Subject: Ankle exerciser for home use

Hello,

We supply rehabilitation machines to physiotherapy clinics, which lend them to patients after a fracture, a sprain or with foot drop. We need an electric ankle exerciser that moves the foot up and down for the patient while it holds the lower leg. We expect to take 2,000 a year.

It must suit either leg of an adult, lying down or seated in a chair, and stand on a dry indoor floor. Allow for a leg of 10 kg, and for a seated patient who leans on the foot with 500 N.

From a right angle between shin and sole, the basic setting should give at least 35 degrees toe-down and 35 degrees toe-up. The therapist must be able to shift that range toward toe-up by hand, by 15 degrees or more, in steps no coarser than 6. We need 20 N m of stretch in both directions, anywhere in the travel, and the ankle must never turn faster than 8 degrees a second. Sessions last 30 minutes.

Safety matters most to the clinics. The therapist must be able to cap toe-up movement at three or more places between 0 and 30 degrees, and no other setting or control fault may carry the ankle past that cap. The patient gets a hand control. Its pause key must stop the foot even if the electronics that run the programme have failed, and so must losing the connection to the hand control.

Our standard adapter gives 24 V and 48 W through a 5.5 x 2.1 mm barrel plug. The machine has to run from it.

Patients carry it home, so it should weigh no more than 6.5 kg. With the toe end lowered it must stow on a shelf space 550 mm long, 240 mm wide and 380 mm high, with nothing taken off but the hand control. The padding must come out for washing.

Regards,
Product manager, home rehabilitation

## Design

The machine turns a foot about an ankle while it holds the shin, takes two postures, and lets the therapist both shift and cap the travel. At the ball of the foot, 186 mm from the axis, 20 N m is 20 / 0.186 = 108 N. The leg's 100 N is shared by calf and foot when lying and is all on the foot when seated. If a seated patient leans with 500 N about 126 mm ahead of the axis, 63 N m tries to swing whatever holds the posture.

## Four channels on one axis

Posture, range shift and driven motion are all rotations in one plane. Separate hinges would move the ankle whenever a setting changes. I put everything on one cross axis: a base, a drive housing, a calf cradle and a foot tray, nested as U channels 170, 158, 146 and 134 mm wide, with 4 mm between walls.

They are S235 sheet, 2 mm thick, laser cut and folded, because 2,000 sets a year are too few for press tools. Sheet of 3 mm would make the channels half as heavy again. A flat sole plate would be too weak: the leaning patient's 63 N m on a section 134 x 2 mm gives 705 MPa, against a yield of 235. The tray therefore has flanges along both sides.

A shaft right through would cross the patient's heel. Each side gets a stub axle of 15.8 mm, screwed to the base's cheek over a welded doubler. The other three channels turn on it in acetal bushes, whose flanges keep the walls apart.

## The ankle is not on the axis

The brace hinge should lie at the ankle bone, which is 37 mm ahead of the axis and 28 mm above it in the tray. I could bring the two together by moving heel and sole away from the axis. The hinge's stop screws, 58.7 mm from the centre line, would then meet the axle heads, which begin at 57.

So the hinge stays off the axis and circles it. The foot shell is fixed to the tray, and the calf shell runs along the cradle on two nylon rollers, about 63 mm over all settings. Keepers above the rollers stop the shin from lifting, so the machine stretches both ways. The calf also tips as it runs, and 70 degrees of tray become 80 at the ankle.

## Pushing the heel

A gearmotor at the pivot can only enter from one side. Even one that stands out 60 mm makes the machine 85 + 60 + 104 = 249 mm wide. I use a bought linear actuator under the calf instead: 24 V, 1,500 N, 6 mm/s, 100 mm stroke, with a screw that locks itself. It pushes lugs on the tray's heel wall.

The lever is 88 mm at best, 79 mm at full toe-down and 66 mm at full toe-up, where 20 N m takes 20 / 0.0656 = 305 N. The ankle turns 1.24 times as fast as the tray there, so 20 N m at the ankle takes 305 x 1.24 = 378 N. The current limit is 4.0 V / (10 x 0.68 ohm) = 0.59 A. With 0.25 A idling and 1.5 A at full force, that is 1,500 x 0.338 / 1.25 = 406 N, or 27 N m on the tray at the worst end. A limit of 0.55 A would give 360 N, too little. On the short lever the tray turns at 5.2 degrees a second and the ankle, with the tipping calf, at 6.5. An actuator twice as fast would break the limit of 8.

At full toe-up the rod's line passes 47 mm from the heel wall's bend: 406 N makes 19 N m there. If 70 mm of the 2 mm wall works with the lugs, that is 410 MPa, and it yields. A rib welded along the wall's top leads the force into the flanges. The housing's rear wall has one too.

## Settings that can't slip

Shifting the range with the drive would take 117 mm of stroke and shrink the lever to 50 mm, where 20 N m on the tray alone needs 396 N of the 406. I turn the cradle instead, through five holes 4.2 degrees apart. Each closes the ankle by about 5 degrees.

A friction clamp for the posture would need 63 / 0.051 / 2 = 620 N of grip on each side. At a friction of 0.15 that is 4,100 N of clamping, too much for a wing nut. Each setting is therefore held by two captive pins, one a side, which wing nuts screw into holes of the next wall. The posture pins' 4.5 mm points see 620 N x 2 mm / 8.9 mm³ = 140 MPa, and 140 x 195 / 126 = 217 when the patient leans on the ball of the foot. Annealed 304 stainless yields at 205, so the pins are turned from cold-drawn bar that yields at 450.

With the pins out, the housing could drop. A sprung bolt with nylon faces brakes it: 505 N x 2 faces x 0.2 x 38 mm = 7.7 N m, against an estimated 5.5 from the empty machine, still to be tested. Lying, the housing rests on the base's rear lip and on a fifth rubber foot 228 mm behind the axis, since the rollers load it well behind the base's own feet.

## A cap on toe-up

A stop between tray and housing would shift against the shin with every cradle setting. The cap belongs in the brace hinge. On each side a screw turned by hand passes a dial, the calf upright and an arc slot in the foot upright, and enters a tapped cheek behind. About 70 mm of nylon cord ties its head to the calf shell, so that it can't be lost. Three holes end toe-up at 0, 12.5 and 25 degrees; the others keep the foot at least 25 degrees toe-down, limit toe-down to 17 or free the whole stroke.

A stalled drive puts about 32 N m on the hinge, or 16 / 0.0115 = 1,390 N on each screw. Held at both ends, its M3 thread carries 695 / 5.0 = 139 MPa in shear. It is hardened 42CrMo4.

## Brace, hand control and wiring

Both shells curve two ways, so they are moulded in ABS. Four weld studs near the uprights take the stop's moment from the foot shell into the steel, and two screws hold the sole. Foam liners sit on hook-and-loop pads and lift out. Webbing straps go over shin and foot; those of the foot fasten under the sole.

The hand control is wired. A radio receiver would have to detect a lost link, whereas a broken wire can drop a relay by itself. The stop relay in the motor's lead holds in only while one core stands at 2.5 V. One of two switches under the pause key drops it without the controller; the other tells the controller to brake the motor. A current trip outside driver and controller drops the relay too, at 0.65 A or 1,500 x 0.40 / 1.25 = 480 N, because a shorted driver bypasses the current limit. Board, actuator and socket all sit on the housing, so no wire crosses the driven joint.

## Putting it together

Lugs, ribs, doublers, keepers and studs are welded before the powder coat. The drive is built into the housing, which drops between the cheeks; cradle and tray follow, and the axles are pushed outward from inside the tray. The riveted brace, still without liners and straps, is lowered 40 mm behind its place and pushed forward, so that its rollers enter under the keepers. For service it comes off again with two screws and four nuts, once the foot straps and the foot liner are out.

## Check against the request

- Travel: met, 40 degrees each way against 35 in the basic setting with the stop screws in the free hole. At the last shift toe-down falls to 23.
- Shift: met, about 20 degrees against 15 at the toe-up end, in steps of about 5 against 6.
- Stretch: not shown. At full toe-up the tray gets 27 N m, which leaves 406 x 0.0656 / 1.24 = 21 N m at the ankle. Friction, the leg's weight and the actuator's spread can use up that 1 N m, so its force per ampere has to be measured there and the limit reset, below the trip. At full toe-down up to 32 are available.
- Speed: 6.5 degrees a second at the rated rod speed; to be tested with the rod unloaded, when the motor may run faster. Beyond 6 x 8 / 6.5 = 7.4 mm/s it needs a slower gear.
- Cap: three places, met. Its strength is to be tested; with walls of 2.5 mm I estimate 30 MPa at a corner of the ABS stud wells with the drive stalled. Behind a shorted motor driver, 1,500 N x 0.088 m = 132 N m would load that corner beyond 100 MPa, which ABS doesn't bear. The current trip keeps that fault to 30 x 480 / 406 = 35 MPa. ABS yields at about 40, which is close, so the walls are 3.3 mm.
- Pause and lost connection: missed for one core, otherwise to be tested. A break in the keys core alone relies on the controller; a cut cable does not. That core must drop the relay too.
- 30-minute sessions: to be tested. The motor bears 1.5 A for a tenth of the time, so 1.5 x √0.1 = 0.47 A throughout, and 0.59 A is allowed only briefly. At full toe-up 20 N m draws 0.25 + 378 x 1.25 / 1,500 = 0.57 A, so a session's mean current has to be worked out first.
- Adapter: met, 24 x 0.59 = 14 W for the motor and 24 x 0.045 = 1 W for the boards, of 48 W, and the socket takes its 5.5 x 2.1 plug.
- Leg of 10 kg: to be tested with 50 N each on calf and foot when lying, and 100 N on the foot when seated.
- Leaning with 500 N: missed by the feet's rating. The ball of the foot lies up to 195 mm ahead of the axis, and with front feet at 131 mm a push there would tip the machine. The base therefore carries them 210 mm ahead, which costs 0.29 kg. At full toe-down the ball is 190 mm ahead, and the rod holds 500 x 0.190 / 0.079 = 1,200 N of its 1,500; heel wall and rib are to be tested with that. They bend more at full toe-up, where 500 x 0.104 / 0.0656 = 793 N make 37 N m at the bend, and the rib has to be worked out for it. But each front foot takes up to 500 x (195 + 118) / (210 + 118) / 2 = 239 N, or 24 kg, and is sold for 9. A push on the heel, about above the axis, puts 500 x 210 / (210 + 118) / 2 = 160 N, or 16 kg, on each of the base's rear feet, which are the same part.
- Stowed size: met, about 490 x 208 x 335 mm of 550 x 240 x 380, and 217 wide with the pins backed out. The hand control can't be unplugged from outside, so it stays on its cable and lies in the calf shell.
- Washing: met, both liners lift off their pads.
- Mass: missed. I estimate 7.65 kg, most of it steel, and won't thin the channels before the load tests.
- Either leg: met, the brace is symmetrical. Feet longer than about 250 mm, as most men have, would rest their toes on a padded rim, so the foot liner has none at its toe end, over a width of some 73 mm. A foot of 290 mm stands 290 - 19 - 248 = 23 mm past the tray, which needs trying on patients, as do feet broader than the liner's 2 x 49.8 = 100 mm.

Three things are not in the model that follows yet, and all hold up its release:

1. Find four feet for the base, 10 mm high, that bear 24 kg each.
2. Work out base and housing in aluminium, to save 7.65 - 6.5 = 1.15 kg.
3. Let a break in the keys core drop the stop relay.

design.py (build123d, millimetres) builds the pieces and their assembly, and ends with product, the parts list, where each made piece names the folder of its shop programs. Its other words: bodies: what moves as one, the first standing still; joins: how the copies of a body hold; joints: a tree, each at 0 in the pose drawn; after: joints that move first; holds_by: the pair that keeps a setting, or hand, or load; stops: copies that meet at the end of a range; loops: pins that close a linkage; cables: drawn only; order: each copy with the way it comes from, and how far; show: about six seconds of the product at work; along: threaded on before the wire is fixed; bends: pressed aside as the other moves; in_place: wound, tied or threaded where it sits; carries: the load of its use; yearly: how many are made in a year; spec: the ratings, loads, sizes and flows of such a product; drives: what moves each axis; tools: tool points with their payload. Part 1 of 3:

FILE: design.py
"""Electric ankle exerciser: four nested steel channels on one cross axis, a linear actuator, a padded brace and a wired remote."""

import functools
from bisect import bisect
from itertools import accumulate
from math import asin, atan2, cos, degrees, dist, hypot, pi, radians, sin, tan

from build123d import *


# Outlines are chains of circles (x, y, r), run counter-clockwise and joined by tangents: r > 0 is convex, r < 0 concave, 0 a corner.
# Slots are (x, y, length between centres, angle, width); stars are (x, y, outer radius, inner radius, angle of a point).

# ---- Frame: every channel has its origin on the pivot axis
PIVOT_Z = 160
SHEET, BEND_R = 2, 2
CORNER = SHEET + BEND_R
CORNER_GAP = 0.4
EDGE_BREAK = 0.3  # brushed on the cut edges of cradle and tray; base and housing are tumbled
GAP = 4  # between nested walls
M3_HOLE, M4_HOLE, M5_HOLE, M6_HOLE = 3.4, 4.5, 5.3, 6.6
BASE_HALF = 85
HOUSING_HALF = BASE_HALF - SHEET - GAP
CRADLE_HALF = HOUSING_HALF - SHEET - GAP
TRAY_HALF = CRADLE_HALF - SHEET - GAP
POSTURE_SWING = 50  # lying to seated
POSTURE_R, POSTURE_AT = 51, 217
FRICTION_R, FRICTION_AT = 38, 236  # a sprung bolt on the far side brakes the posture with 7.7 N m and ends its swing
FRICTION_D, FRICTION_WASHER, STEEL_WASHER = 15, 1.2, 1  # nylon faces on both sides of the housing's wall
DISC_SPRING, DISC_SQUEEZE = (12, 5.2, 0.6, 0.95), 0.26  # outside, bore, thickness and free height; two lie rim to rim, squeezed to 505 N
OFFSET_STEP, OFFSET_PLACES = 4.2, 5  # each hole closes the angle between shin and sole by 5 degrees, from 50 to 30
OFFSET_SWING = OFFSET_STEP * (OFFSET_PLACES - 1)
OFFSET_R, OFFSET_AT = 89, 212
GUIDE_R, GUIDE_AT = 104, 214
INDEX_HOLE, INDEX_SINK, GUIDE_SLOT = 4.6, 5.2, 5.6  # for an index pin's plain point, and for M5
REAM_STOCK = 0.4  # seats and index holes are cut this much under, and reamed in line after bending
TOE_LEAN = 13  # the sole leans toward the shin: 77 degrees between them
ANKLE_RANGE = [-22, 48]  # the brace hinge circles the pivot and tips the calf, which makes this 50 to 130 degrees between shin and sole

BASE_FLOOR, BASE_REAR, BASE_FRONT = -150, -128, 227
BASE_SIDE = [(BASE_REAR, BASE_FLOOR, 0), (BASE_FRONT, BASE_FLOOR, 0), (BASE_FRONT - 12, -138, 12), (85, -22, -58), (0, 0, 29), (44, -61, 102), (-104, -56, -38), (BASE_REAR + 30, -128, 30)]
BASE_SLOTS = [(-18, -90, 59, 77, 9), (5, -97, 43, 77, 9), (48, -113, 11, 77, 9)]
BASE_STAR = (26.5, -103.5, 14, 8.4, 106)
BASE_DROP = [(72, -117.5, 3.5), (87, -121, 1.8)]
LIP_HALF = 60  # the lying housing rests on this lip
FEET = [(x, y) for x in (-118, 210) for y in (-62, 62)]  # rubber feet; the front ones stand ahead of the ball of a seated patient's foot
FOOT_D, FOOT_H, FOOT_SEAT = (20, 17), PIVOT_Z + BASE_FLOOR, 2.8

HOUSING_FLOOR, HOUSING_REAR, HOUSING_FRONT, REAR_WALL_TOP = -133, -256, -56, -82  # front end and rear wall
REAR_EDGE = HOUSING_REAR - BEND_R + CORNER_GAP
HOUSING_SIDE = [(HOUSING_REAR, HOUSING_FLOOR, 0), (HOUSING_FRONT, HOUSING_FLOOR, 0), (HOUSING_FRONT, -127, 0), (-62, -68, 58), (0, -51, 14), (0, 0, 28), (-68, -25, -12), (-211, -80, 43),
                (REAR_EDGE, -100, 0), (REAR_EDGE, -125, 0), (HOUSING_REAR, -127, 0)]
GROMMET_AT, GROMMET_HOLE, GROMMET_D = (-192, -89), 30, 37
JACK_Y, JACK_Z, JACK_THREAD, JACK_HOLE = 40, -106, 8, 8.3  # supply socket in the rear wall
POWER_Y, POWER_RIM, POWER_CUT_OUT = 60, (21, 15, 2), (19.4, 13)  # rocker switch beside it
POWER_DEPTH, POWER_TAB, POWER_TABS, POWER_TILT = 12.5, 7.5, (0, 7), 10
CLIP_STUDS, CLIP_REACH = [(-155, -62), (-160, 2.5)], 10.5
REAR_FOOT_X, REAR_FOOT_D, REAR_FOOT_H, REAR_FOOT_SEAT = -228, (38, 32), 25, 7  # lying, a rubber foot under the housing takes the calf's weight
REAR_FOOT_WASHER = PIVOT_Z + HOUSING_FLOOR - REAR_FOOT_H

CRADLE_FLOOR, CRADLE_REAR, CRADLE_FRONT = -57, -248, -168  # the floor, which ends behind the index sector
CRADLE_FLANGE, FLANGE_HALF = 13, CRADLE_HALF - CORNER - SHEET  # both edges of the floor are folded down
CRADLE_MIDDLE, CRADLE_WINDOW = (CRADLE_REAR + CRADLE_FRONT) / 2, (56, 72, 8)  # the calf shell's keel dips toward this window
# The calf shell's two rollers run 63 mm between the floor and the keepers, which take 175 N either way; the rear end is open for fitting the brace
ROLLER_D, ROLLER_WIDTH, ROLLER_BORE, ROLLER_PLAY = 12, 10, 6.4, 0.8  # the play is that of bare steel; floor and keepers are coated after welding
KEEPER_Y, KEEPER_REACH, KEEPER_TABS = 63, 14, (-24, 24)
KEEPER_LENGTH, KEEPER_HEIGHT = CRADLE_FRONT - CRADLE_REAR, ROLLER_D + ROLLER_PLAY + SHEET
MAGNET_AT, MAGNET_D, MAGNET_LENGTH = (-58, -90), 5, 5  # in the far index sector, it tells the offset board which hole is set
NOTCH_R = 6
CRADLE_SIDE = [(CRADLE_REAR, CRADLE_FLOOR, 0), (CRADLE_FRONT, CRADLE_FLOOR, 0), (CRADLE_FRONT + NOTCH_R, -34, -NOTCH_R), (-143, -78, -48), (0, 0, 114), (*MAGNET_AT, 8), (0, 0, 36), (-95, 322, -299), (-138, -150, 174), (-188, -58, 71),
               (-231, -32, 23), (CRADLE_REAR, CRADLE_FLOOR + CORNER + 0.5, 0)]
CRADLE_SLOTS = [(-213, -19, 42, 2, 4.5), (-49.5, 9, 42, 2, 4.5), (-49.5, -25, 42, 2, 4.5)]
CRADLE_STAR = (-112.5, -5, 12, 5.4, 74)

# The tray lies along X from heel to toe, with its flanges toward +Z.
TRAY_FLOOR, TRAY_HEEL, TRAY_TOE, HEEL_WALL_TOP = -69, -52, 248, -27
HEEL_EDGE = TRAY_HEEL - BEND_R + CORNER_GAP
TRAY_SIDE = [(TRAY_HEEL, TRAY_FLOOR, 0), (TRAY_TOE, TRAY_FLOOR, 0), (TRAY_TOE - 10, -59, 10), (36.5, 14.5, -20), (0, 0, 19), (-38.5, -2, -19), (HEEL_EDGE, HEEL_WALL_TOP, 0), (HEEL_EDGE, -61, 0), (TRAY_HEEL, -63, 0)]
SLOT_SLANT = -7
TRAY_SLOTS = [(x, z, 42, SLOT_SLANT, 4.5) for x, z in ((134, -51), (71, -36), (18.5, -41.5))]
TRAY_STAR = (195, -53.5, 8, 4, 0)
TRAY_DROP = [(218, -57, 3), (230, -57.5, 1.6)]
TRAY_POINTER = [(42, -15, 0.6), (37.5, -16.5, 0.6), (41.5, -18, 0.6)]
SOLE_SCREWS = (108, 140)  # the second one lies under a strap
HEEL_STUDS = [(x, y) for x in (0, 75) for y in (-34, 34)]  # behind and ahead of each upright, they take the stop's moment into the steel
HEEL_STUD_LENGTH, HEEL_STUD_FLANGE = 6, (5.5, 1)  # ISO 13918 PT; welded by discharge, they leave no mark under the sole

# ---- Pivots
BUSH_SEAT, BUSH_GRIP, BUSH_BORE, BUSH_SPIGOT, BUSH_CHAMFER = 20, 0.1, 16, 1.9, 0.5
BUSH_FLANGE_D, BUSH_LEAD = 32, 2.5  # the flange's chamfer leads the next wall in
END_PLAY = 0.3  # at each flange; the walls spring for what the bends stray beyond it
DOUBLER_D = 44  # inside each cheek, it spreads the axle's bending moment
AXLE_D, AXLE_THREAD, AXLE_HEX, AXLE_HEAD = 15.8, 8, 22, 4
PILOT_D, PILOT_LENGTH = 12, 1.8
PIVOT_HOLE, PILOT_HOLE = 8.4, 12.5  # the axles float in them, and are tightened with the index pins in
AXLE_CHAMFER, AXLE_ROOT, HEX_CHAMFER = 0.4, 0.4, 30
DOUBLER_Y = BASE_HALF - 2 * SHEET
AXLE_LENGTH = DOUBLER_Y - (TRAY_HALF - SHEET - GAP)
STANDOFF_D, STANDOFF_H, STUD_D, CLINCH_HOLE = 4.2, 6, 4, 6.4  # self-clinching M3 standoff, M4 stud and M5 nut; the nut's short thread is all that the gap has room for

# ---- Index pins: a wing nut screws a captive pin through the next wall, or back against a shoulder in its bush. Heights count from the outside of the bush's wall.
INDEX_HEX, INDEX_BOSS = 12, 6  # the bush's head, behind the wing nut
INDEX_THREAD, INDEX_SEAT, INDEX_SPIGOT, INDEX_BORE, INDEX_NECK = 10, 10.2, 5.2, 7, 8.7  # M10 x 1; the spigot guides the pin to within 0.8 of the next wall
POINT_D, POINT_CONE, COLLAR_D, COLLAR, PIN_THREAD, PIN_NECK = 4.5, 1.2, 6.9, 2.2, 6, 4.6  # the point bears on the whole wall, and its cone finds the hole
INDEX_PITCH, INDEX_RELIEF, INDEX_CHAMFER = 1, 1.5, 0.6  # of both threads
INDEX_TRAVEL = 4.5  # it leaves the tip 1.3 clear of the wall, and 3 of thread engaged, against 4.5 at home
POINT_END = -2 * SHEET - GAP - POINT_CONE
INDEX_SHOULDER = COLLAR - INDEX_SPIGOT + INDEX_TRAVEL
WING_THREAD, WING_PITCH, WING_BOSS, WING_NECK, WING_RELIEF, PEEN_D, PEEN = 5, 0.8, 6.5, 3.9, 2, 6.2, 0.8  # the pin's end is peened over the wing nut
INDEX_CORE = 5.1  # core of the bush's M6, within 6H: the pin's M5 end passes through it on its way in
PANEL_NUT = (14, 3)  # across flats, height; it lies in the gap and is set with thread locker
WING_BACK_OFF = 360 * INDEX_TRAVEL / INDEX_PITCH

# ---- Drive
REAR_PIN = (-236, -97)  # in the housing
CRANK_PIN = (-85, -21)  # in the tray
CRANK = hypot(*CRANK_PIN)
CLOSED, STROKE, EYE_BORE, EYE_WIDTH = 205, 100, 6.4, 20
ROD_D, TUBE_D, MOTOR_D, MOTOR_OFF, MOTOR_LENGTH = 20, 33, 34, 38, 58
GEARBOX, GEARBOX_D = (14, 44), 44
NOSE_BACK, NOSE_CAP, TIE_R, TIE_RIB, MOTOR_SCREWS_R = 17, 14, 16.5, 2.8, 13
GLAND_OFF, GLAND_D, GLAND_END = 34.2, 10, 3
FULL_FORCE, FULL_AMPS, IDLE_AMPS, ROD_SPEED = 1500, 1.5, 0.25, 6  # N, A, A, mm/s
LIMIT_VOLTS, SHUNT_OHMS, BRIDGE_GAIN = 4.0, 0.68, 10
LIMIT_AMPS = LIMIT_VOLTS / (BRIDGE_GAIN * SHUNT_OHMS)  # 0.59 A, or 406 N on the rod
STRETCH_TORQUE = 20  # N m
LUG, LUG_GAP, LUG_HOLE, LUG_TAB, TAB_PLAY = 3, 21, 6.3, 10, 0.2
LUG_Y = (LUG_GAP + LUG) / 2
REAR_TAB_X, HEEL_TAB_Z = -236, -44
REAR_EYE_R, HEEL_EYE_R, LUG_RELIEF = REAR_WALL_TOP - SHEET - REAR_PIN[1], 9, 4
RIB_DEPTH, RIB_TAB_Y, RIB_GAP = 20, 40, 0.3  # a rib on each end wall leads the rod's force into the side walls
PIN_D, PIN_LENGTH, PIN_END, PIN_HOLE = 6, 32, 3.2, 1.6  # ISO 2341 B
CLIP_WIRE, SHIM = 1.5, 0.5

# ---- Control board and its cover
BOARD_AT, BOARD_SIZE, BOARD_T = (-88, -10), (50, 84), 1.6  # its screws lie beside the actuator
BOARD_HOLES = [(x, y) for x in (-20, 20) for y in (-36, 36)]
BOARD_Z = HOUSING_FLOOR + STANDOFF_H
SOCKET_Y = {2: 11.5, 3: 24, 6: -4.5, 4: -23}  # by number of poles: supply, offset board, actuator, remote
XH_PITCH, XH_HEIGHT, XH_DEPTH, XH_PLUG_OUT, XH_PIN_BACK = 2.5, 6.1, 7, 2.5, 9.2  # JST XH
COVER_WALL, COVER_ROOM, COVER_SKIRT, COVER_TOP = 1.8, 1.5, -3.5, 13
SHUT_OFF = 3  # the lean where a mould's halves shut on each other: at the cover's plug windows and the remote's cable hole

# ---- Offset board, on the housing's far wall: a Hall switch faces each place of the cradle's magnet. X points to the pivot
SENSOR_R, SENSOR_SIZE, SENSOR_HOLES, SENSOR_SPACER = 119, (34, 42), [(-7, -16), (-7, 16)], 12
SENSOR_AT = degrees(atan2(MAGNET_AT[1], MAGNET_AT[0])) - OFFSET_SWING / 2

# ---- Foot part of the brace, in the tray's coordinates
HINGE = (37, 28)
PAD_T, PAD_INSET = 2, 6  # non-slip pad
SHELL_WALL, FOOT_DRAFT, CALF_DRAFT = 3, 1, 0.6
FOOT_BOTTOM = TRAY_FLOOR + SHEET + PAD_T
FOOT_HALF, FOOT_PAD = 51.5, 1  # a pad thickens the wall under each upright's rivets
FOOT_PLAN = [(8, -17.5, 34), (50, -251.5, -200), (186, 0, 57), (50, 251.5, -200), (8, 17.5, 34)]
FOOT_PLAN_Z, FOOT_EDGE = -38, 10  # where the plan holds, and the radius round the sole
FOOT_TOE, FOOT_RIM = 220, -53  # the toe end is open, and the liner overhangs it
FOOT_PROFILE = [(-50, -90, 0), (FOOT_TOE + 2, -90, 0), (FOOT_TOE - 6.5, FOOT_RIM - 6, 6), (130, FOOT_RIM + 75, -75), (45, 4, 10), (23, 2, 12), (-22, 4, -30), (-50, -26, 0)]
FOOT_RIVETS = [(25, 244), (77, 254)]  # distance and direction from the hinge
FOOT_BOSS_D, FOOT_BOSS_H = 12, 1.2  # the inserts' bosses reach through the pad to the steel
INSERT_HOLE, INSERT_LENGTH, INSERT_FLANGE_D, INSERT_FLANGE = 5.6, 6, 8, 0.8  # heat-set inserts M4, knurl 6.3; the screws draw their flanges onto the bosses
RIVET_SEAT, SEAT_DRAFT, SEAT_Z = 6.3, 0.55, -55.5  # round each rivet, and where the inner seat begins under the upright
WELL_D, WELL_WALL, WELL_BED, WELL_HOLE = 17, 3.3, 2.8, 6.5  # each heel stud's nut is sunk in a well that stands on the steel
HEEL_WASHER_D, HEEL_WASHER, HEEL_NUT = 16, 1.2, 2
FOOT_LINER_T, FOOT_LINER_EDGE = 4, 9
FOOT_LINER_PLAN = [(8, -11.7, 30.8), (50, -242.5, -200), (186, 0, 53.8), (50, 242.5, -200), (8, 11.7, 30.8)]
FOOT_LINER_PROFILE = [(-50, -90, 0), (270, -90, 0), (270, -50, 0), (136, 22, -72), (47, 3, 13), (24, -1, 13), (-22, 8, -30), (-50, -22, 0)]
ARCH = (125, 62, 28, 9)  # arch support: middle, half length, half width, height

# ---- Calf part of the brace, with its origin on the brace hinge
CALF_HALF, CALF_TAPER, CALF_TAPER_FROM = 54, 2.5, -80
CALF_BOTTOM, CALF_SLOPE = -52, 7
CALF_ROUND = [(-270, 48), (CALF_TAPER_FROM, 40), (0, 40)]  # radius of the trough along the shell
CALF_PROFILE = [(-218, -100, 0), (-50, -100, 0), (-28, -52, -22), (-19, -12, 5), (-19, 15.5, 5), (-67, 91, -70), (-146, -60, 100), (-194, -18, 56), (-232, -80, -14)]
PANEL = [(-212, -34, 5), (-130, -31, 6), (-130, 2, 6), (-212, 8, 5)]
PANEL_Y, PANEL_RISE = 61, 8
VENT_D, VENT_PITCH, VENT_ROWS, VENT_SLANT = 4, 15.2, ((-175.5, -9.5), (-177, -27)), -3
VENTS_A_SIDE = 2  # of the middle one in a row
RECESS = [(PANEL[0][0] - 30, 3.05, -37, 12), (PANEL[1][0] + 2.5, 4.1, -33.5, 5), (PANEL[1][0] + 6.5, 10, -33.5, 5)]  # behind the panel: x, wall, bottom, top
EAR_X, EAR_Y, EAR_T, EAR_R, EAR_ROOT, EAR_HEIGHT, EAR_HOLE = -185, 47, 3, 5.5, 32, 28, 6.2  # two ears under the shell carry the rollers' axle
EAR_DRAFT = 1
ROLLER_AXLE_D, ROLLER_AXLE_HALF, ROLLER_END_PLAY = 6, 60, 0.3
E_CLIP_D, E_CLIP_T, E_GROOVE_D, E_GROOVE = 11, 0.7, 5, 0.75  # DIN 6799
ROLLER_Y = EAR_Y + ROLLER_END_PLAY
E_GROOVE_Y = ROLLER_Y + ROLLER_WIDTH + ROLLER_END_PLAY
CALF_RIVETS = [(-71, -5), (-29, -4.5)]
TAB_RIVETS = {"upper": (-178, 27), "lower": (-50, -6)}
TAB_LEAN = {"upper": 5, "lower": 0}
LINER_T, LINER_R, LINER_TAPER, LINER_WALL, LINER_LEAN = 3, 39, 3.1, 14, 10
LINER_RUN = [(pi / 2 * (LINER_R + LINER_T / 2), 90), (LINER_WALL, 0), (radians(LINER_LEAN) * (LINER_R + LINER_T / 2), LINER_LEAN), (80, 0)]  # flat length and turn, from the bottom outward
LINER_FLAT_SIDE = [(-226, -20, 0), (-47, -20, 0), (-20, 10, -27), (-26, 72, 14), (-29, 88, 15), (-40, 225, -116), (-135, 64, 70), (-196, 86, 54), (-170, 82, 80), (-250, 2, -24)]
LINER_HOLE = 3
LINER_FIRST_HOLE, LINER_PITCH, LINER_ROW, LINER_GRID, LINER_MARGIN = (-240, 5), 14, 10, (16, 5), 4.8
BINDING_D, BINDING_OUT, BINDING_SEAM, BINDING_STATIONS = 7, 2.5, 1, 60

# ---- Brace hinge, tabs and straps
UPRIGHT_T, FOOT_UPRIGHT_T, UPRIGHT_WIDTH, HINGE_WASHER = 2, 2.5, 18, 0.5
UPRIGHT_Y = CALF_HALF - SHELL_WALL
DIAL_D, DIAL_T, DIAL_DRAFT, DIAL_RING, DIAL_HOLE = 33, 3.7, 3, 11.5, 3.1
DIAL_HOLES = (0, 130, 155, 180, 205, 230)
DIAL_PEGS = (90, 270)
# On each side a stop screw is turned by hand into one hole of the dial. It passes a slot of the foot upright and screws into the cheek behind, so it is held at both ends.
# Holes 205, 0 and 230 end dorsiflexion at 0, 12.5 and 25 degrees, whatever the offset and the controller do; the machine is packed with the screws in 230.
# Hole 180 keeps 25 degrees of plantarflexion, 155 ends it at 17, and 130, as drawn, frees the whole stroke at every offset.
STOP_SLOTS = {130: (28, 132), 230: (65, 132), 0: (77.5, 132)}  # hole: the angles between shin and sole at which its screw meets the slot's ends
STOP_HOLE, STOP_SLOT = 130, 3.3
STOP_D, STOP_PITCH, STOP_THREAD, STOP_HEAD_D, STOP_HEAD, STOP_CHAMFER = 3, 0.5, 2.5, 5, 4, 0.3  # a knurled head, a plain shank and an M3 tip
TETHER_D, TETHER_SEAT, TETHER_HOLE, TETHER_AT = 1, 1.2, 1.6, (-22, 14)  # a nylon cord, glued into the screw's head and knotted behind a hole in the calf shell
BRACE_RANGE = [90 - TOE_LEAN - angle for angle in reversed(STOP_SLOTS[STOP_HOLE])]
CHEEK_R, CHEEK_END_R = 15, 7.5  # its arm shares the calf upright's front rivet
RIVET_HOLE, HINGE_HOLE, RIVET_WASHER_D, RIVET_WASHER = 5.2, 6.2, 12, 1
SLEEVE_SEAT, SLEEVE_D, SLEEVE_BORE, SLEEVE_CHAMFER, HINGE_PLAY = 9, 8.9, 6.1, 0.2, 0.2  # the hinge bush
SLEEVE_LENGTH = HINGE_WASHER + FOOT_UPRIGHT_T + HINGE_PLAY
HINGE_GRIP = DIAL_T + 2 * UPRIGHT_T + SLEEVE_LENGTH
TAB_T, TAB_WIDTH, TAB_END, TAB_REACH, TAB_GAP = 1, 38, 12, 21, 0.05
LOOP_WIRE, LOOP_SIZE = 2.5, (42.5, 8.5)
TAB_CURL = LOOP_WIRE / 2 + 0.1
WEBBING, HOOK_T = 1.5, 1  # the webbing has a loop face, on which the hook tape under its free end grips anywhere
SHIN_STRAP_WIDTH = 38
SHIN_ARCH = {"upper": (8, 15, 60), "lower": (22, 27, 22)}  # height over the loops, half width of the crown, radius
FOOT_STRAPS = {"upper": (0, 2.5, 38, (15, 8, 37)), "lower": (1, 5.5, 32, (25, 22, 30))}  # slot, shift along it, width, arch
FOOT_LAPS = {"upper": (-62, 62), "lower": (-62, 25)}  # inner and outer end, across the sole plate
SEAM_EYE, SEAM_TAIL, SEAM_GAP = 6, 18, 0.05  # a shin strap's fixed end is bar-tacked between these distances from its loop
EYE_PLAY, HOOK_LEAD = 0.3, 12
LINER_PAD, FOOT_PADS_X, CALF_PADS_X = (60, 16), (45, 182), (-185, -105)  # hook-and-loop pads under the liners

# ---- Remote: X toward its wide end, Z up from its back
REMOTE_AT, REMOTE_TURN = (-575, 198), -26
REMOTE_PLAN = [(-27, 0, 23), (21, 0, 29)]
REMOTE_SPLIT, REMOTE_HEIGHT, REMOTE_EDGE, REMOTE_WALL = 10, 21, 7, 2.2
FACE_INSET, FACE_T = 8, 0.5
KEYS = [(-19.5, 0, 12, 7), (-3, 0, 7, 13), (13, 11, 9.5, 9.5), (13, -11, 9.5, 9.5), (27, 0, 9.5, 9.5)]  # x, y, length, width
REMOTE_CEILING = REMOTE_HEIGHT - FACE_T - 2
REMOTE_BOSSES = [(x, y) for x in (-13, 29) for y in (-12.5, 12.5)]
KEY_BOARD_Z, KEY_BOARD_END, KEY_BOARD_INSET = 7, -38, 4
SWITCH_H, KEY_GAP, KEY_RISE, KEY_PLAY = 5, 0.25, 1.8, 0.3
KEY_GRAMS, PAUSE_GRAMS = 350, 100  # a touch starts nothing, but stops the drive
PAUSE_KEY, PAUSE_PITCH = 1, 7  # two switches lie under it, and either one stops the drive
SWITCHES = [(x, y + shift) for n, (x, y, _, _) in enumerate(KEYS) for shift in ((-PAUSE_PITCH / 2, PAUSE_PITCH / 2) if n == PAUSE_KEY else (0,))]
WELL_FLOOR, JOINT_INSET, JOINT_H, JOINT_PLAY = 2, 1.25, 1.2, 0.15  # screw wells and the lip of the joint
KEYPAD_LEGS = [(-25, 9.5), (-25, -9.5), (1, 15.5), (1, -15.5), (37, 0)]
CABLE_D, BOOT_NECK, BOOT_LENGTH = 5, 7.5, 18

UP, DOWN = (Align.CENTER, Align.CENTER, Align.MIN), (Align.CENTER, Align.CENTER, Align.MAX)
SIDES = (-1, 1)  # near, far


def polar(r, angle, centre=(0, 0)):
    return centre[0] + r * cos(radians(angle)), centre[1] + r * sin(radians(angle))


def grown(circles, by):
    return [(x, y, r + by) for x, y, r in circles]


def tangents(circles):
    """Start, end and heading of each straight run from one circle to the next."""
    runs = []
    for (ax, ay, ar), (bx, by, br) in zip(circles, circles[1:]):
        heading = degrees(atan2(by - ay, bx - ax) - asin((br - ar) / hypot(bx - ax, by - ay)))
        runs.append((polar(ar, heading - 90, (ax, ay)), polar(br, heading - 90, (bx, by)), heading))
    return runs


def turn(r, before, after):
    return (after - before) % 360 if r > 0 else -((before - after) % 360)


def outline(circles):
    """The face inside a closed chain of circles."""
    runs = tangents([*circles, circles[0]])
    with BuildSketch() as sketch:
        with BuildLine():
            for (x, y, r), before, after in zip(circles, runs[-1:] + runs, runs):
                if dist(before[1], after[0]) > 1e-6:
                    ThreePointArc(before[1], polar(r, before[2] + turn(r, before[2], after[2]) / 2 - 90, (x, y)), after[0])
                Line(after[0], after[1])
        make_face()
    return sketch.sketch


def strip(circles, thickness):
    """The section of a strip whose middle follows an open chain of circles."""
    runs, half, bends = tangents(circles), thickness / 2, circles[1:-1]
    start, end = ([(*polar(half, heading + way, point), 0) for way in (-90, 90)] for point, heading in ((runs[0][0], runs[0][2]), (runs[-1][1], runs[-1][2])))
    return outline([start[0], *grown(bends, half), *end, *((x, y, half - r) for x, y, r in reversed(bends)), start[1]])


def cut_outs(slots, star, *chains):
    with BuildSketch() as sketch:
        for x, y, length, angle, width in slots:
            with Locations((x, y)):
                SlotCenterToCenter(length, width, rotation=angle)
        x, y, outer, inner, angle = star
        Polygon(*(polar(inner if k % 2 else outer, angle + 36 * k, (x, y)) for k in range(10)), align=None)
        for chain in chains:
            add(outline(chain))
    return sketch.sketch


def across(face, y0=-80, y1=80):
    """A side view, drawn through from y0 to y1."""
    with BuildPart() as prism:
        with BuildSketch(Plane.XZ.offset(-y1)):
            add(face)
        extrude(amount=y1 - y0)
    return prism.part


def boss(root, tip, height, blend):
    """A drafted post that blends into the wall at z = 0."""
    with BuildPart() as post:
        Cone(root, tip, height, align=UP)
        Cylinder(root + blend + 0.1, 0.5, align=DOWN)
        fillet(post.edges().filter_by_position(Axis.Z, 0, 0).sort_by(SortBy.LENGTH)[0], blend)
    return post.part


def arc_slot(r, start, swing, width=GUIDE_SLOT):
    with BuildSketch() as slot:
        SlotArc(Edge.make_circle(r, start_angle=start, end_angle=start + swing), width)
    return slot.sketch


def facing(side, at, y):
    """A place on a side wall, with Z pointing outward."""
    return Location((at[0], side * y, at[1]), (-90 * side, 0, 0))


# ======== Frame ========

def channel(far, near, half, floor, floor_end=300):
    """A folded U along X with the outlines of its two walls; ahead of floor_end the walls stand free."""
    with BuildPart() as folded:
        with BuildSketch(Plane.YZ.offset(floor_end)):
            with Locations((0, floor + 300)):
                RectangleRounded(2 * half, 600, CORNER)
                RectangleRounded(2 * (half - SHEET), 600 - 2 * SHEET, BEND_R, mode=Mode.SUBTRACT)
        extrude(amount=-600)
        with Locations(*((floor_end, side * (half - SHEET / 2)) for side in SIDES)):
            Box(300, SHEET, 600, align=(Align.MIN, Align.CENTER, Align.CENTER))
        add(across(far, 0, half + 1) + across(near, -half - 1, 0), mode=Mode.INTERSECT)
    return folded.part


def end_wall(x, floor, top, half, wings=0):
    """A wall folded up from the floor's -X end; with wings it closes the corners, and its top is notched for a rib."""
    middle = x - CORNER + SHEET / 2
    with BuildPart() as wall:
        with BuildSketch(Plane.XZ):
            add(strip([(middle, top, 0), (x, floor + CORNER, CORNER - SHEET / 2), (x + 1, floor + SHEET / 2, 0)], SHEET))
        extrude(amount=half, both=True)
        if wings:
            with Locations((middle, 0, top)):
                Box(SHEET, 2 * wings, top - floor - CORNER - SHEET, align=DOWN)
                with Locations(*((0, side * RIB_TAB_Y) for side in SIDES)):
                    Box(SHEET, LUG_TAB + TAB_PLAY, SHEET, align=DOWN, mode=Mode.SUBTRACT)
    return wall.part


def brushed(sheet, seam=None):
    """A folded sheet with its cut edges broken on both sides. Round holes stay square, and so do the edges at x = seam, in a closed corner that the brush doesn't enter."""
    with BuildPart() as broken:
        add(sheet)
        cuts = broken.faces().filter_by(lambda face: 2 * face.area < SHEET * sum(edge.length for edge in face.edges()))
        sides = set((broken.faces() - cuts).edges())
        if seam is not None:
            sides -= set(broken.edges().filter_by_position(Axis.X, seam - 0.01, seam + 0.01))
        chamfer([edge for edge in cuts.edges() if edge in sides and not edge.is_closed], EDGE_BREAK)
    return broken.part


POSTURE_HOLES = [polar(POSTURE_R, POSTURE_AT + swing) for swing in (0, POSTURE_SWING)]
OFFSET_HOLES = [polar(OFFSET_R, OFFSET_AT + k * OFFSET_STEP) for k in range(OFFSET_PLACES)]


def index_sinks(holes, half):
    """Countersinks on the outside of both walls."""
    with BuildPart() as sinks:
        with Locations(*(facing(side, at, half) for at in holes for side in SIDES)):
            Cone(INDEX_SINK / 2 - 1, INDEX_SINK / 2, 1, align=DOWN)
    return sinks.part


def base_side(far):
    with BuildSketch() as side:
        add(outline(BASE_SIDE))
        add(cut_outs(BASE_SLOTS, BASE_STAR, BASE_DROP), mode=Mode.SUBTRACT)
        Circle(PIVOT_HOLE / 2, mode=Mode.SUBTRACT)
        with Locations(polar(POSTURE_R, POSTURE_AT)):
            Circle(INDEX_SEAT / 2, mode=Mode.SUBTRACT)
        if far:
            with Locations(polar(FRICTION_R, FRICTION_AT)):
                Circle(M5_HOLE / 2, mode=Mode.SUBTRACT)
    return side.sketch


def base_floor_holes():
    with BuildSketch() as holes:
        with Locations(*FEET):
            Circle(M4_HOLE / 2)
    return holes.sketch


def make_base():
    with BuildPart() as base:
        add(channel(base_side(far=True), base_side(far=False), BASE_HALF, BASE_FLOOR))
        add(end_wall(BASE_REAR, BASE_FLOOR, HOUSING_FLOOR, LIP_HALF))
        with BuildSketch(Plane.XY.offset(BASE_FLOOR)):
            add(base_floor_holes())
        extrude(amount=SHEET, mode=Mode.SUBTRACT)
    return base.part


def make_cheek_doubler():
    with BuildPart() as doubler:
        with BuildSketch():
            Circle(DOUBLER_D / 2)
            Circle(PILOT_HOLE / 2, mode=Mode.SUBTRACT)
        extrude(amount=SHEET)
    return doubler.part


def housing_side(far, stock=0):
    with BuildSketch() as side:
        add(outline(HOUSING_SIDE))
        Circle((BUSH_SEAT - stock) / 2, mode=Mode.SUBTRACT)
        with Locations(*POSTURE_HOLES):
            Circle((INDEX_HOLE - stock) / 2, mode=Mode.SUBTRACT)
        with Locations(polar(OFFSET_R, OFFSET_AT)):
            Circle(INDEX_SEAT / 2, mode=Mode.SUBTRACT)
        with Locations(polar(GUIDE_R, GUIDE_AT)):
            Circle(CLINCH_HOLE / 2, mode=Mode.SUBTRACT)
        if far:
            add(arc_slot(FRICTION_R, FRICTION_AT, POSTURE_SWING), mode=Mode.SUBTRACT)
            with Locations(*(polar(y, SENSOR_AT + 90, polar(SENSOR_R - x, SENSOR_AT)) for x, y in SENSOR_HOLES)):
                Circle(M3_HOLE / 2, mode=Mode.SUBTRACT)
        else:
            with Locations(GROMMET_AT):
                Circle(GROMMET_HOLE / 2, mode=Mode.SUBTRACT)
    return side.sketch


STANDOFFS = [(BOARD_AT[0] + x, BOARD_AT[1] + y) for x, y in BOARD_HOLES]


def housing_floor_holes():
    with BuildSketch() as holes:
        with Locations(*STANDOFFS):
            Circle(STANDOFF_D / 2)
        with Locations(*CLIP_STUDS):
            Circle(STUD_D / 2)
        with Locations((REAR_FOOT_X, 0)):
            Circle(M6_HOLE / 2)
        with Locations(*((REAR_TAB_X, side * LUG_Y) for side in SIDES)):
            Rectangle(LUG_TAB + TAB_PLAY, LUG + TAB_PLAY)
    return holes.sketch


def make_housing():
    with BuildPart() as housing:
        add(channel(housing_side(far=True), housing_side(far=False), HOUSING_HALF, HOUSING_FLOOR))
        add(end_wall(HOUSING_REAR, HOUSING_FLOOR, REAR_WALL_TOP, HOUSING_HALF - CORNER - SHEET, HOUSING_HALF))
        with BuildSketch(Plane.XY.offset(HOUSING_FLOOR)):
            add(housing_floor_holes())
        extrude(amount=SHEET, mode=Mode.SUBTRACT)
        with BuildSketch(Plane.YZ.offset(HOUSING_REAR - CORNER)):
            with Locations((JACK_Y, JACK_Z)):
                Circle(JACK_HOLE / 2)
            with Locations((POWER_Y, JACK_Z)):
                Rectangle(*POWER_CUT_OUT, rotation=90)
        extrude(amount=SHEET, mode=Mode.SUBTRACT)
        add(index_sinks(POSTURE_HOLES, HOUSING_HALF), mode=Mode.SUBTRACT)
    return housing.part


def cradle_side(far, stock=0):
    with BuildSketch() as side:
        add(outline(CRADLE_SIDE))
        add(cut_outs(CRADLE_SLOTS, CRADLE_STAR), mode=Mode.SUBTRACT)
        Circle((BUSH_SEAT - stock) / 2, mode=Mode.SUBTRACT)
        with Locations(*OFFSET_HOLES):  # index holes
            Circle((INDEX_HOLE - stock) / 2, mode=Mode.SUBTRACT)
        add(arc_slot(GUIDE_R, GUIDE_AT, OFFSET_SWING), mode=Mode.SUBTRACT)  # guide slot
        if far:
            with Locations(MAGNET_AT):
                Circle(M5_HOLE / 2, mode=Mode.SUBTRACT)
    return side.sketch


def cradle_floor_holes():
    with BuildSketch() as holes:
        with Locations((CRADLE_MIDDLE, 0)):
            RectangleRounded(*CRADLE_WINDOW)
            with Locations(*((x, side * KEEPER_Y) for x in KEEPER_TABS for side in SIDES)):
                Rectangle(LUG_TAB + TAB_PLAY, SHEET + TAB_PLAY)
    return holes.sketch


def make_cradle():
    with BuildPart() as cradle:
        add(brushed(channel(cradle_side(far=True), cradle_side(far=False), CRADLE_HALF, CRADLE_FLOOR, CRADLE_FRONT + NOTCH_R)))
        with Locations(Location((CRADLE_REAR, 0, CRADLE_FLOOR + SHEET), (180, 0, 0)), Location((CRADLE_FRONT, 0, CRADLE_FLOOR + SHEET), (0, 180, 0))):
            add(brushed(end_wall(0, 0, CRADLE_FLANGE, FLANGE_HALF)))
        with BuildSketch(Plane.XY.offset(CRADLE_FLOOR)):
            add(cradle_floor_holes())
        extrude(amount=SHEET, mode=Mode.SUBTRACT)
        add(index_sinks(OFFSET_HOLES, CRADLE_HALF), mode=Mode.SUBTRACT)
    return cradle.part


def make_keeper():
    """An angle that stands on the cradle's floor with two tabs, and reaches over a roller toward -Y."""
    bend = CORNER - SHEET / 2
    with BuildPart() as keeper:
        with BuildSketch(Plane.YZ):
            add(strip([(0, 0, 0), (-bend, KEEPER_HEIGHT - CORNER, bend), (-KEEPER_REACH, KEEPER_HEIGHT - SHEET / 2, 0)], SHEET))
        extrude(amount=KEEPER_LENGTH / 2, both=True)
        with Locations(*((x, 0) for x in KEEPER_TABS)):
            Box(LUG_TAB, SHEET, SHEET, align=DOWN)
    return keeper.part


def tray_side(stock=0):
    with BuildSketch() as side:
        add(outline(TRAY_SIDE))
        add(cut_outs(TRAY_SLOTS, TRAY_STAR, TRAY_DROP, TRAY_POINTER), mode=Mode.SUBTRACT)
        Circle((BUSH_SEAT - stock) / 2, mode=Mode.SUBTRACT)
    return side.sketch


def sole_holes(d=M4_HOLE):
    with BuildSketch() as holes:
        with Locations(*((x, 0) for x in SOLE_SCREWS)):
            Circle(d / 2)
    return holes.sketch


def make_tray():
    with BuildPart() as tray:
        add(brushed(channel(tray_side(), tray_side(), TRAY_HALF, TRAY_FLOOR), seam=HEEL_EDGE))
        add(brushed(end_wall(TRAY_HEEL, TRAY_FLOOR, HEEL_WALL_TOP, TRAY_HALF - CORNER - SHEET, TRAY_HALF)))
        with BuildSketch(Plane.XY.offset(TRAY_FLOOR)):
            add(sole_holes())
        extrude(amount=SHEET, mode=Mode.SUBTRACT)
        with BuildSketch(Plane.YZ.offset(TRAY_HEEL - CORNER)):
            with Locations(*((side * LUG_Y, HEEL_TAB_Z) for side in SIDES)):
                Rectangle(LUG + TAB_PLAY, LUG_TAB + TAB_PLAY)
        extrude(amount=SHEET, mode=Mode.SUBTRACT)
    return tray.part


def make_rear_lug():
    """Stands in the corner of the housing's floor and rear wall; origin on its pin."""
    wall, floor, tab = HOUSING_REAR - BEND_R - REAR_PIN[0], HOUSING_FLOOR + SHEET - REAR_PIN[1], REAR_TAB_X - REAR_PIN[0]
    with BuildPart() as lug:
        with BuildSketch():
            add(outline([(wall, REAR_EYE_R, 0), (wall, floor + LUG_RELIEF, 0), (wall + LUG_RELIEF, floor, 0), (REAR_EYE_R, floor, 0), (0, 0, REAR_EYE_R)]))
            with Locations((tab, floor - SHEET / 2)):
                Rectangle(LUG_TAB, SHEET)
            Circle(LUG_HOLE / 2, mode=Mode.SUBTRACT)
        extrude(amount=LUG)
    return lug.part


def make_heel_lug():
    """The crank: stands on the tray's heel wall; origin on its pin."""
    wall, tab = TRAY_HEEL - CORNER - CRANK_PIN[0], HEEL_TAB_Z - CRANK_PIN[1]
    with BuildPart() as lug:
        with BuildSketch():
            add(outline([(wall, HEEL_WALL_TOP - CRANK_PIN[1], 0), (0, 0, HEEL_EYE_R), (wall - LUG_RELIEF, TRAY_FLOOR + CORNER - CRANK_PIN[1], 0), (wall, TRAY_FLOOR + CORNER - CRANK_PIN[1], 0)]))
            with Locations((wall + SHEET / 2, tab)):
                Rectangle(SHEET, LUG_TAB)
            Circle(LUG_HOLE / 2, mode=Mode.SUBTRACT)
        extrude(amount=LUG)
    return lug.part


def rib(half):
    """Spans a channel along the top of its end wall, with two tabs in the wall's notches; origin on the wall's inner face."""
    with BuildPart() as bar:
        with BuildSketch():
            Rectangle(RIB_DEPTH, 2 * (half - SHEET - RIB_GAP), align=(Align.MIN, Align.CENTER))
            with Locations(*((-SHEET / 2, side * RIB_TAB_Y) for side in SIDES)):
                Rectangle(SHEET, LUG_TAB)
        extrude(amount=SHEET)
    return bar.part


def make_rear_rib():
    return rib(HOUSING_HALF)


def make_heel_rib():
    return rib(TRAY_HALF)


def make_pivot_bush():
    """Pressed into a wall from inside; its flange bears on the next wall, or on the axle's head."""
    with BuildPart() as bush:
        Cylinder(BUSH_FLANGE_D / 2, GAP - END_PLAY, align=UP)
        chamfer(bush.edges().group_by(Axis.Z)[-1], BUSH_LEAD)
        Cylinder((BUSH_SEAT + BUSH_GRIP) / 2, BUSH_SPIGOT, align=DOWN)
        Hole(BUSH_BORE / 2)
        chamfer(bush.faces().sort_by(Axis.Z)[0].outer_wire().edges(), 0.3)
        chamfer(bush.faces().sort_by(Axis.Z)[-1].inner_wires()[0].edges(), BUSH_CHAMFER)
    return bush.part


def make_stub_axle():
    """The hexagon lies inside the tray; the pilot enters the doubler, and a screw through the cheek draws the shoulder tight."""
    with BuildPart() as axle:
        with BuildSketch():
            RegularPolygon(AXLE_HEX / 2, 6, major_radius=False)
        extrude(amount=-AXLE_HEAD)
        face = AXLE_HEX / 2 - AXLE_CHAMFER
        Cone(face + AXLE_HEAD / tan(radians(HEX_CHAMFER)), face, AXLE_HEAD, align=DOWN, mode=Mode.INTERSECT)
        for d, root, length in ((AXLE_D, 0, AXLE_LENGTH), (PILOT_D, AXLE_LENGTH, PILOT_LENGTH)):
            with Locations((0, 0, root)):
                Cylinder(d / 2, length, align=UP)
            chamfer(axle.edges().group_by(Axis.Z)[-1], AXLE_CHAMFER)
            fillet(axle.edges().filter_by_position(Axis.Z, root - 0.01, root + 0.01).filter_by(GeomType.CIRCLE).sort_by(SortBy.RADIUS)[0], AXLE_ROOT)
        Hole(AXLE_THREAD / 2)
    return axle.part


def make_index_bush():
    """A panel nut draws it onto the wall. The pin's collar runs in its bore and stops under the thread."""
    with BuildPart() as bush:
        with BuildSketch():
            RegularPolygon(INDEX_HEX / 2, 6, major_radius=False)
        extrude(amount=INDEX_BOSS)
        Cylinder(INDEX_THREAD / 2, INDEX_SPIGOT, align=DOWN)
        chamfer(bush.edges().group_by(Axis.Z)[0], INDEX_CHAMFER)
        add(make_ring(INDEX_NECK, INDEX_THREAD + 1, INDEX_RELIEF, -INDEX_RELIEF), mode=Mode.SUBTRACT)
        Hole(PIN_THREAD / 2)
        with Locations((0, 0, INDEX_SHOULDER)):
            Cylinder(INDEX_BORE / 2, INDEX_SHOULDER + INDEX_SPIGOT, align=DOWN, mode=Mode.SUBTRACT)
    return bush.part


def index_pin_stem(tail):
    """Point, collar, the thread that runs in the bush, and the wing nut's thread, which is longer by tail."""
    with BuildPart() as pin:
        with Locations((0, 0, POINT_END)):
            Cylinder(POINT_D / 2, -POINT_END - INDEX_SPIGOT, align=UP)
        chamfer(pin.edges().group_by(Axis.Z)[0], POINT_CONE)
        with Locations((0, 0, -INDEX_SPIGOT)):
            Cylinder(COLLAR_D / 2, COLLAR, align=UP)
        for d, neck, relief, root, end in ((PIN_THREAD, PIN_NECK, INDEX_RELIEF, COLLAR - INDEX_SPIGOT, INDEX_BOSS), (WING_THREAD, WING_NECK, WING_RELIEF, INDEX_BOSS, INDEX_BOSS + WING_BOSS + tail)):
            with Locations((0, 0, root)):
                Cylinder(d / 2, end - root, align=UP)
            add(make_ring(neck, d + 0.5, relief, root), mode=Mode.SUBTRACT)
    return pin.part


def make_index_pin():
    """As set, with its end peened over the wing nut."""
    with BuildPart() as pin:
        add(index_pin_stem(0))
        with Locations((0, 0, INDEX_BOSS + WING_BOSS)):
            Cylinder(PEEN_D / 2, PEEN, align=UP)
        fillet(pin.edges().group_by(Axis.Z)[-1], PEEN / 2)
    return pin.part


# ======== Bought actuator: X along the rod, pins along Y, origin on the rear pin ========

def make_actuator_case():
    nose = CLOSED - NOSE_BACK
    with BuildPart() as case:
        with BuildSketch(Plane.YZ.offset(GEARBOX[0])):
            with Locations((-MOTOR_OFF / 2, 0)):
                SlotCenterToCenter(MOTOR_OFF, GEARBOX_D)
        extrude(amount=GEARBOX[1] - GEARBOX[0])
        fillet(case.edges().group_by(Axis.X)[0] + case.edges().group_by(Axis.X)[-1], 2.5)
        with BuildSketch(Plane.YZ.offset(GEARBOX[0] + 18)):  # joint of the gear cover
            with Locations((-MOTOR_OFF / 2, 0)):
                SlotCenterToCenter(MOTOR_OFF, GEARBOX_D + 1)
                SlotCenterToCenter(MOTOR_OFF, GEARBOX_D - 1, mode=Mode.SUBTRACT)
        extrude(amount=0.6, mode=Mode.SUBTRACT)
        with BuildSketch(Plane.XZ):  # rear eye
            with Locations((GEARBOX[0] / 2, 0)):
                SlotCenterToCenter(GEARBOX[0], EYE_WIDTH)
            Circle(EYE_BORE / 2, mode=Mode.SUBTRACT)
        extrude(amount=EYE_WIDTH / 2, both=True)
        with BuildSketch(Plane.YZ.offset(GEARBOX[0])):  # cable gland
            with Locations((-GLAND_OFF, 0)):
                Circle(GLAND_D / 2)
        extrude(amount=GLAND_END - GEARBOX[0])
        with Locations(Plane.YZ.offset(GEARBOX[1])):
            Cylinder(TUBE_D / 2, nose - GEARBOX[1], align=UP)
            with PolarLocations(TIE_R, 4, 45):  # the tube's screw channels
                Cylinder(TIE_RIB, nose - GEARBOX[1], align=UP)
        with Locations(Plane.YZ.offset(nose)):  # end cap with the wiper and four screws
            Cylinder(TUBE_D / 2 + 1.5, NOSE_CAP, align=DOWN)
            with PolarLocations(TIE_R, 4, 45):
                Cylinder(TIE_RIB + 1, NOSE_CAP, align=DOWN)
                add(make_pan_screw(2.5, 1, 5, 2))
            Cylinder(ROD_D / 2 + 0.1, nose - GEARBOX[1] + 2, align=DOWN, mode=Mode.SUBTRACT)
    return case.part

def make_actuator_motor():
    with BuildPart() as motor:
        with Locations(Plane.YZ.offset(GEARBOX[1]) * Pos(-MOTOR_OFF, 0)):
            Cylinder(MOTOR_D / 2, MOTOR_LENGTH, align=UP)
        fillet(motor.edges().group_by(Axis.X)[-1], 1)
        with Locations(Plane.YZ.offset(GEARBOX[1] + MOTOR_LENGTH) * Pos(-MOTOR_OFF, 0)):  # end shield with its bearing boss and two screws
            Cone(8, 5, 6, align=UP)
            with PolarLocations(MOTOR_SCREWS_R, 2, 90):
                add(make_pan_screw(2.5, 1, 5, 2))
            with Locations((0, 0, -4), (0, 0, 8 - MOTOR_LENGTH)):  # joints of the can
                add(make_ring(MOTOR_D - 1, MOTOR_D + 1, 0.6), mode=Mode.SUBTRACT)
    return motor.part


def make_actuator_rod():
    with BuildPart() as rod:
        with Locations(Plane.YZ.offset(GEARBOX[1])):
            Cylinder(ROD_D / 2, CLOSED + ROD_D / 2 - GEARBOX[1], align=UP)
        chamfer(rod.edges().group_by(Axis.X)[-1], 2)
        with BuildSketch(Plane.XZ):
            with Locations((CLOSED, 0)):
                Circle(EYE_BORE / 2)
        extrude(amount=ROD_D, both=True, mode=Mode.SUBTRACT)
    return rod.part


# ======== Electrics ========

def make_control_board():
    with BuildPart() as board:
        with BuildSketch():
            RectangleRounded(*BOARD_SIZE, 2)
            with Locations(*BOARD_HOLES):
                Circle(3.2 / 2, mode=Mode.SUBTRACT)
        extrude(amount=BOARD_T)
    return board.part


def make_offset_board():
    with BuildPart() as board:
        with BuildSketch():
            RectangleRounded(*SENSOR_SIZE, 2)
            with Locations(*SENSOR_HOLES):
                Circle(3.2 / 2, mode=Mode.SUBTRACT)
        extrude(amount=BOARD_T)
    return board.part


def xh_width(poles):
    return (poles + 1) * XH_PITCH


def cover_body(inset):
    with BuildPart() as body:
        with BuildSketch(Plane.XY.offset(COVER_SKIRT)):
            RectangleRounded(*(size + 2 * (COVER_ROOM + COVER_WALL - inset) for size in BOARD_SIZE), 5 - inset)
        extrude(amount=COVER_TOP - inset - COVER_SKIRT, taper=1)
        fillet(body.edges().group_by(Axis.Z)[-1], 2.6 - inset)
    return body.part


def cover_windows():
    with BuildPart() as windows:
        for poles, y in SOCKET_Y.items():
            with BuildSketch(Plane.XY.offset(COVER_SKIRT)):
                with Locations((-BOARD_SIZE[0] / 2 - COVER_ROOM, y)):
                    Rectangle(8, xh_width(poles) + 1.5)
            extrude(amount=BOARD_T + XH_HEIGHT + 0.5 - COVER_SKIRT, taper=SHUT_OFF)
    return windows.part


def cover_wells():
    with BuildPart() as wells:
        with Locations(*((x, y, BOARD_T + COVER_WALL) for x, y in BOARD_HOLES)):
            Cone(3.1, 3.3, COVER_TOP - BOARD_T, align=UP)
            Cylinder(3.4 / 2, COVER_WALL, align=DOWN)
    return wells.part


def make_board_cover():
    """In the board's coordinates; four screw wells stand on the board."""
    with BuildPart() as cover:
        add(cover_body(0))
        add(cover_body(COVER_WALL), mode=Mode.SUBTRACT)
        with Locations(*((x, y, COVER_TOP - COVER_WALL) for x, y in BOARD_HOLES)):
            add(boss(4.5, 4.3, COVER_TOP - COVER_WALL - BOARD_T, 0.6), rotation=(180, 0, 0))
        add(cover_wells(), mode=Mode.SUBTRACT)
        add(cover_windows(), mode=Mode.SUBTRACT)
    return cover.part


def make_plug(poles, grip=0.04):
    """JST XH housing with its key; the socket's mouth is at x = 0."""
    with BuildPart() as plug:
        with Locations((XH_DEPTH / 2 - 2, 0, XH_HEIGHT / 2)):
            Box(XH_DEPTH + 1, xh_width(poles) - 1.6 + grip, 4.1)
        with Locations((2, 0, XH_HEIGHT - 0.75)):
            Box(7, 1.2, 0.5)
    return plug.part


def make_socket(poles):
    """JST XH side-entry header, standing on the board."""
    with BuildPart() as socket:
        with Locations((XH_DEPTH / 2, 0)):
            Box(XH_DEPTH, xh_width(poles), XH_HEIGHT, align=UP)
        with Locations((XH_PIN_BACK + 0.3, 0)):
            with GridLocations(1, XH_PITCH, 1, poles):
                Box(XH_PIN_BACK + 0.3 - XH_DEPTH, 0.64, 3.4, align=(Align.MAX, Align.CENTER, Align.MIN))
        add(make_plug(poles, 0), mode=Mode.SUBTRACT)
    return socket.part


def make_jack():
    with BuildPart() as jack:
        Cylinder(5, 2, align=UP)
        Cylinder(JACK_THREAD / 2, 8, align=DOWN)
        Cylinder(3.25, 13, align=DOWN)
        with Locations((0, 0, 2)):
            Cylinder(2.85, 9, align=DOWN, mode=Mode.SUBTRACT)
        with Locations((0, 0, -7)):
            Cylinder(1, 8, align=UP)
        with Locations((0, -2, -13), (0, 2, -13)):  # solder tags
            Box(2.2, 0.4, 4, align=DOWN)
    return jack.part


def make_power_switch():
    """It snaps into the wall, whose outside is z = 0."""
    length, width = (size - 0.3 for size in POWER_CUT_OUT)
    with BuildPart() as case:
        Box(*POWER_RIM, align=UP)
        fillet(case.edges().filter_by(Axis.Z), 1)
        Box(length, width, POWER_DEPTH, align=DOWN)
        with BuildSketch(Plane.XZ):  # barbs
            Polygon((length / 2, -SHEET), (length / 2, -4 * SHEET), (length / 2 + 0.7, -SHEET), align=None)
            mirror(about=Plane.YZ)
        extrude(amount=3, both=True)
        Box(length - 2, width - 1.4, 9, mode=Mode.SUBTRACT)
        with Locations((0, 0, POWER_RIM[2] / 2)):
            Cylinder(0.65, width - 0.5, rotation=(90, 0, 0), mode=Mode.SUBTRACT)
        with Locations(*((x, 0, -POWER_DEPTH) for x in POWER_TABS)):
            Box(0.8, 4.8, POWER_TAB, align=DOWN)
    return case.part


def make_power_rocker():
    """Level, with its origin on its pivots."""
    r, width = POWER_CUT_OUT[0] / 2 - 1.4, POWER_CUT_OUT[1] - 2
    with BuildPart() as rocker:
        with BuildSketch(Plane.XZ):
            Circle(r)
            Polygon((0, 1.3), (-r, 2.8), (-r, -2), (r, -2), (r, 2.8), align=None, mode=Mode.INTERSECT)
        extrude(amount=width / 2, both=True)
        Cylinder(0.6, width + 1.1, rotation=(90, 0, 0))
    return rocker.part


def make_grommet():
    with BuildPart() as grommet:
        with Locations((0, 0, 1.1), (0, 0, -SHEET - 1.1)):
            Cylinder(GROMMET_D / 2, 2.2)
        fillet(grommet.edges().filter_by(GeomType.CIRCLE), 0.9)
        Cylinder(GROMMET_HOLE / 2, SHEET, align=DOWN)
        with Locations((0, 0, 0.6)):
            Cylinder(12, 5, align=DOWN, mode=Mode.SUBTRACT)
        with Locations((0, 0, 1.4)):
            Cylinder(12, 1, align=UP, mode=Mode.SUBTRACT)
        Hole(CABLE_D / 2)  # the skin is pierced for the cable
    return grommet.part


def make_cable_clip():
    """Nylon P-clip, origin on its screw; the cable runs along X at +Y."""
    with BuildPart() as clip:
        with BuildSketch(Plane.YZ):
            with Locations((CLIP_REACH, 3.7)):
                Circle(CABLE_D / 2 + 1.2)
            with Locations((2.75, 1.2)):
                Rectangle(15.5, 2.4)
            with Locations((CLIP_REACH, 3.7)):
                Circle(CABLE_D / 2, mode=Mode.SUBTRACT)
        extrude(amount=5, both=True)
        fillet(clip.edges().filter_by(Axis.Z).group_by(Axis.Y)[0], 4)
        Hole(4.4 / 2)
    return clip.part


# ======== Brace ========

def calf_half(x):
    return CALF_HALF + max(CALF_TAPER_FROM - x, 0) * tan(radians(CALF_TAPER))


def calf_bottom(x):
    return CALF_BOTTOM + x * tan(radians(CALF_SLOPE))


@functools.cache
def calf_trough(wall=0, top=60):
    """The shell's outer body, or with wall the room inside it, which has draft."""
    with BuildPart() as trough:
        for x, radius in CALF_ROUND:
            y, z = calf_half(x) - radius, calf_bottom(x) + radius
            rim = calf_half(x) - wall + (top - z) * tan(radians(CALF_DRAFT)) * bool(wall)
            with BuildSketch(Plane.YZ.offset(x)):
                add(outline([(-y, z, radius - wall), (y, z, radius - wall), (rim, top, 0), (-rim, top, 0)]))
        loft(ruled=True)
    return trough.part


@functools.cache
def calf_panel():
    """The raised panel of the far side, solid."""
    with BuildPart() as panel:
        for y, flare in ((PANEL_Y - PANEL_RISE - 4, 7), (PANEL_Y, 0)):
            with BuildSketch(Plane.XZ.offset(-y)):
                add(outline(grown(PANEL, flare)))
        loft(ruled=True)
        fillet(panel.edges().group_by(Axis.Y)[-1], 3)
    return panel.part


@functools.cache
def calf_recess():
    """The hollow behind the far panel, which runs out toward the knee."""
    mouth = PANEL_Y - PANEL_RISE - 5
    with BuildPart() as recess:
        for x, wall, low, high in RECESS:
            with BuildSketch(Plane.YZ.offset(x)):
                Polygon((mouth, low - 5), (PANEL_Y - wall, low), (PANEL_Y - wall, high), (mouth, high + 5), align=None)
        loft(ruled=True)
    return recess.part


def calf_holes():
    with BuildSketch() as holes:
        for x, z in VENT_ROWS:
            with Locations(*(polar(k * VENT_PITCH, VENT_SLANT, (x, z)) for k in range(-VENTS_A_SIDE, VENTS_A_SIDE + 1))):
                Circle(VENT_D / 2)
        with Locations(TETHER_AT):
            Circle(TETHER_HOLE / 2)
        with Locations(*CALF_RIVETS, *TAB_RIVETS.values()):
            Circle(RIVET_HOLE / 2)
    return holes.sketch


def calf_side():
    with BuildSketch() as side:
        add(outline(CALF_PROFILE))
        Circle(DIAL_D / 2 + 1, mode=Mode.SUBTRACT)
    return side.sketch


HINGE_X, HINGE_Z = polar(hypot(*HINGE), degrees(atan2(HINGE[1], HINGE[0])) + 90 + TOE_LEAN)  # the brace hinge, from the pivot
EAR_Z = CRADLE_FLOOR + SHEET + ROLLER_D / 2 - HINGE_Z


def calf_ear():
    """The far ear, whose inner face has draft."""
    top, tip = EAR_Z + EAR_HEIGHT, EAR_Z - EAR_R - 1
    with BuildPart() as ear:
        with BuildSketch(Plane.YZ.offset(EAR_X)):
            Polygon((EAR_Y - EAR_T, tip), (EAR_Y, tip), (EAR_Y, top), (EAR_Y - EAR_T - (top - tip) * tan(radians(EAR_DRAFT)), top), align=None)
        extrude(amount=EAR_ROOT, both=True)
        add(across(outline([(EAR_X, EAR_Z, EAR_R), (EAR_X + EAR_ROOT, top, 0), (EAR_X - EAR_ROOT, top, 0)])), mode=Mode.INTERSECT)
    return ear.part


def ear_holes():
    with BuildPart() as holes:
        with Locations(*(facing(side, (EAR_X, EAR_Z), EAR_Y) for side in SIDES)):
            Cylinder(EAR_HOLE / 2, EAR_T + 1, align=DOWN)
    return holes.part


@functools.cache
def calf_blank():
    """The calf shell before it is hollowed."""
    with BuildPart() as blank:
        add(calf_trough())
        add([calf_panel(), calf_panel().mirror(Plane.XZ), calf_ear(), calf_ear().mirror(Plane.XZ)])
        add(across(calf_side()), mode=Mode.INTERSECT)
        add([across(calf_holes()), ear_holes()], mode=Mode.SUBTRACT)
    return blank.part


@functools.cache
def make_calf_shell():
    with BuildPart() as shell:
        add(calf_blank())
        add(calf_trough(SHELL_WALL), mode=Mode.SUBTRACT)
        add([calf_recess(), calf_recess().mirror(Plane.XZ)], mode=Mode.SUBTRACT)
    return shell.part


def make_roller_axle():
    """Bright bar, with a groove for an E-clip outside each roller."""
    with BuildPart() as axle:
        Cylinder(ROLLER_AXLE_D / 2, 2 * ROLLER_AXLE_HALF)
        chamfer(axle.edges().filter_by(GeomType.CIRCLE), AXLE_CHAMFER)
        with Locations(*((0, 0, side * (E_GROOVE_Y + E_GROOVE / 2)) for side in SIDES)):
            add(make_ring(E_GROOVE_D, ROLLER_AXLE_D + 1, E_GROOVE, -E_GROOVE / 2), mode=Mode.SUBTRACT)
    return axle.part
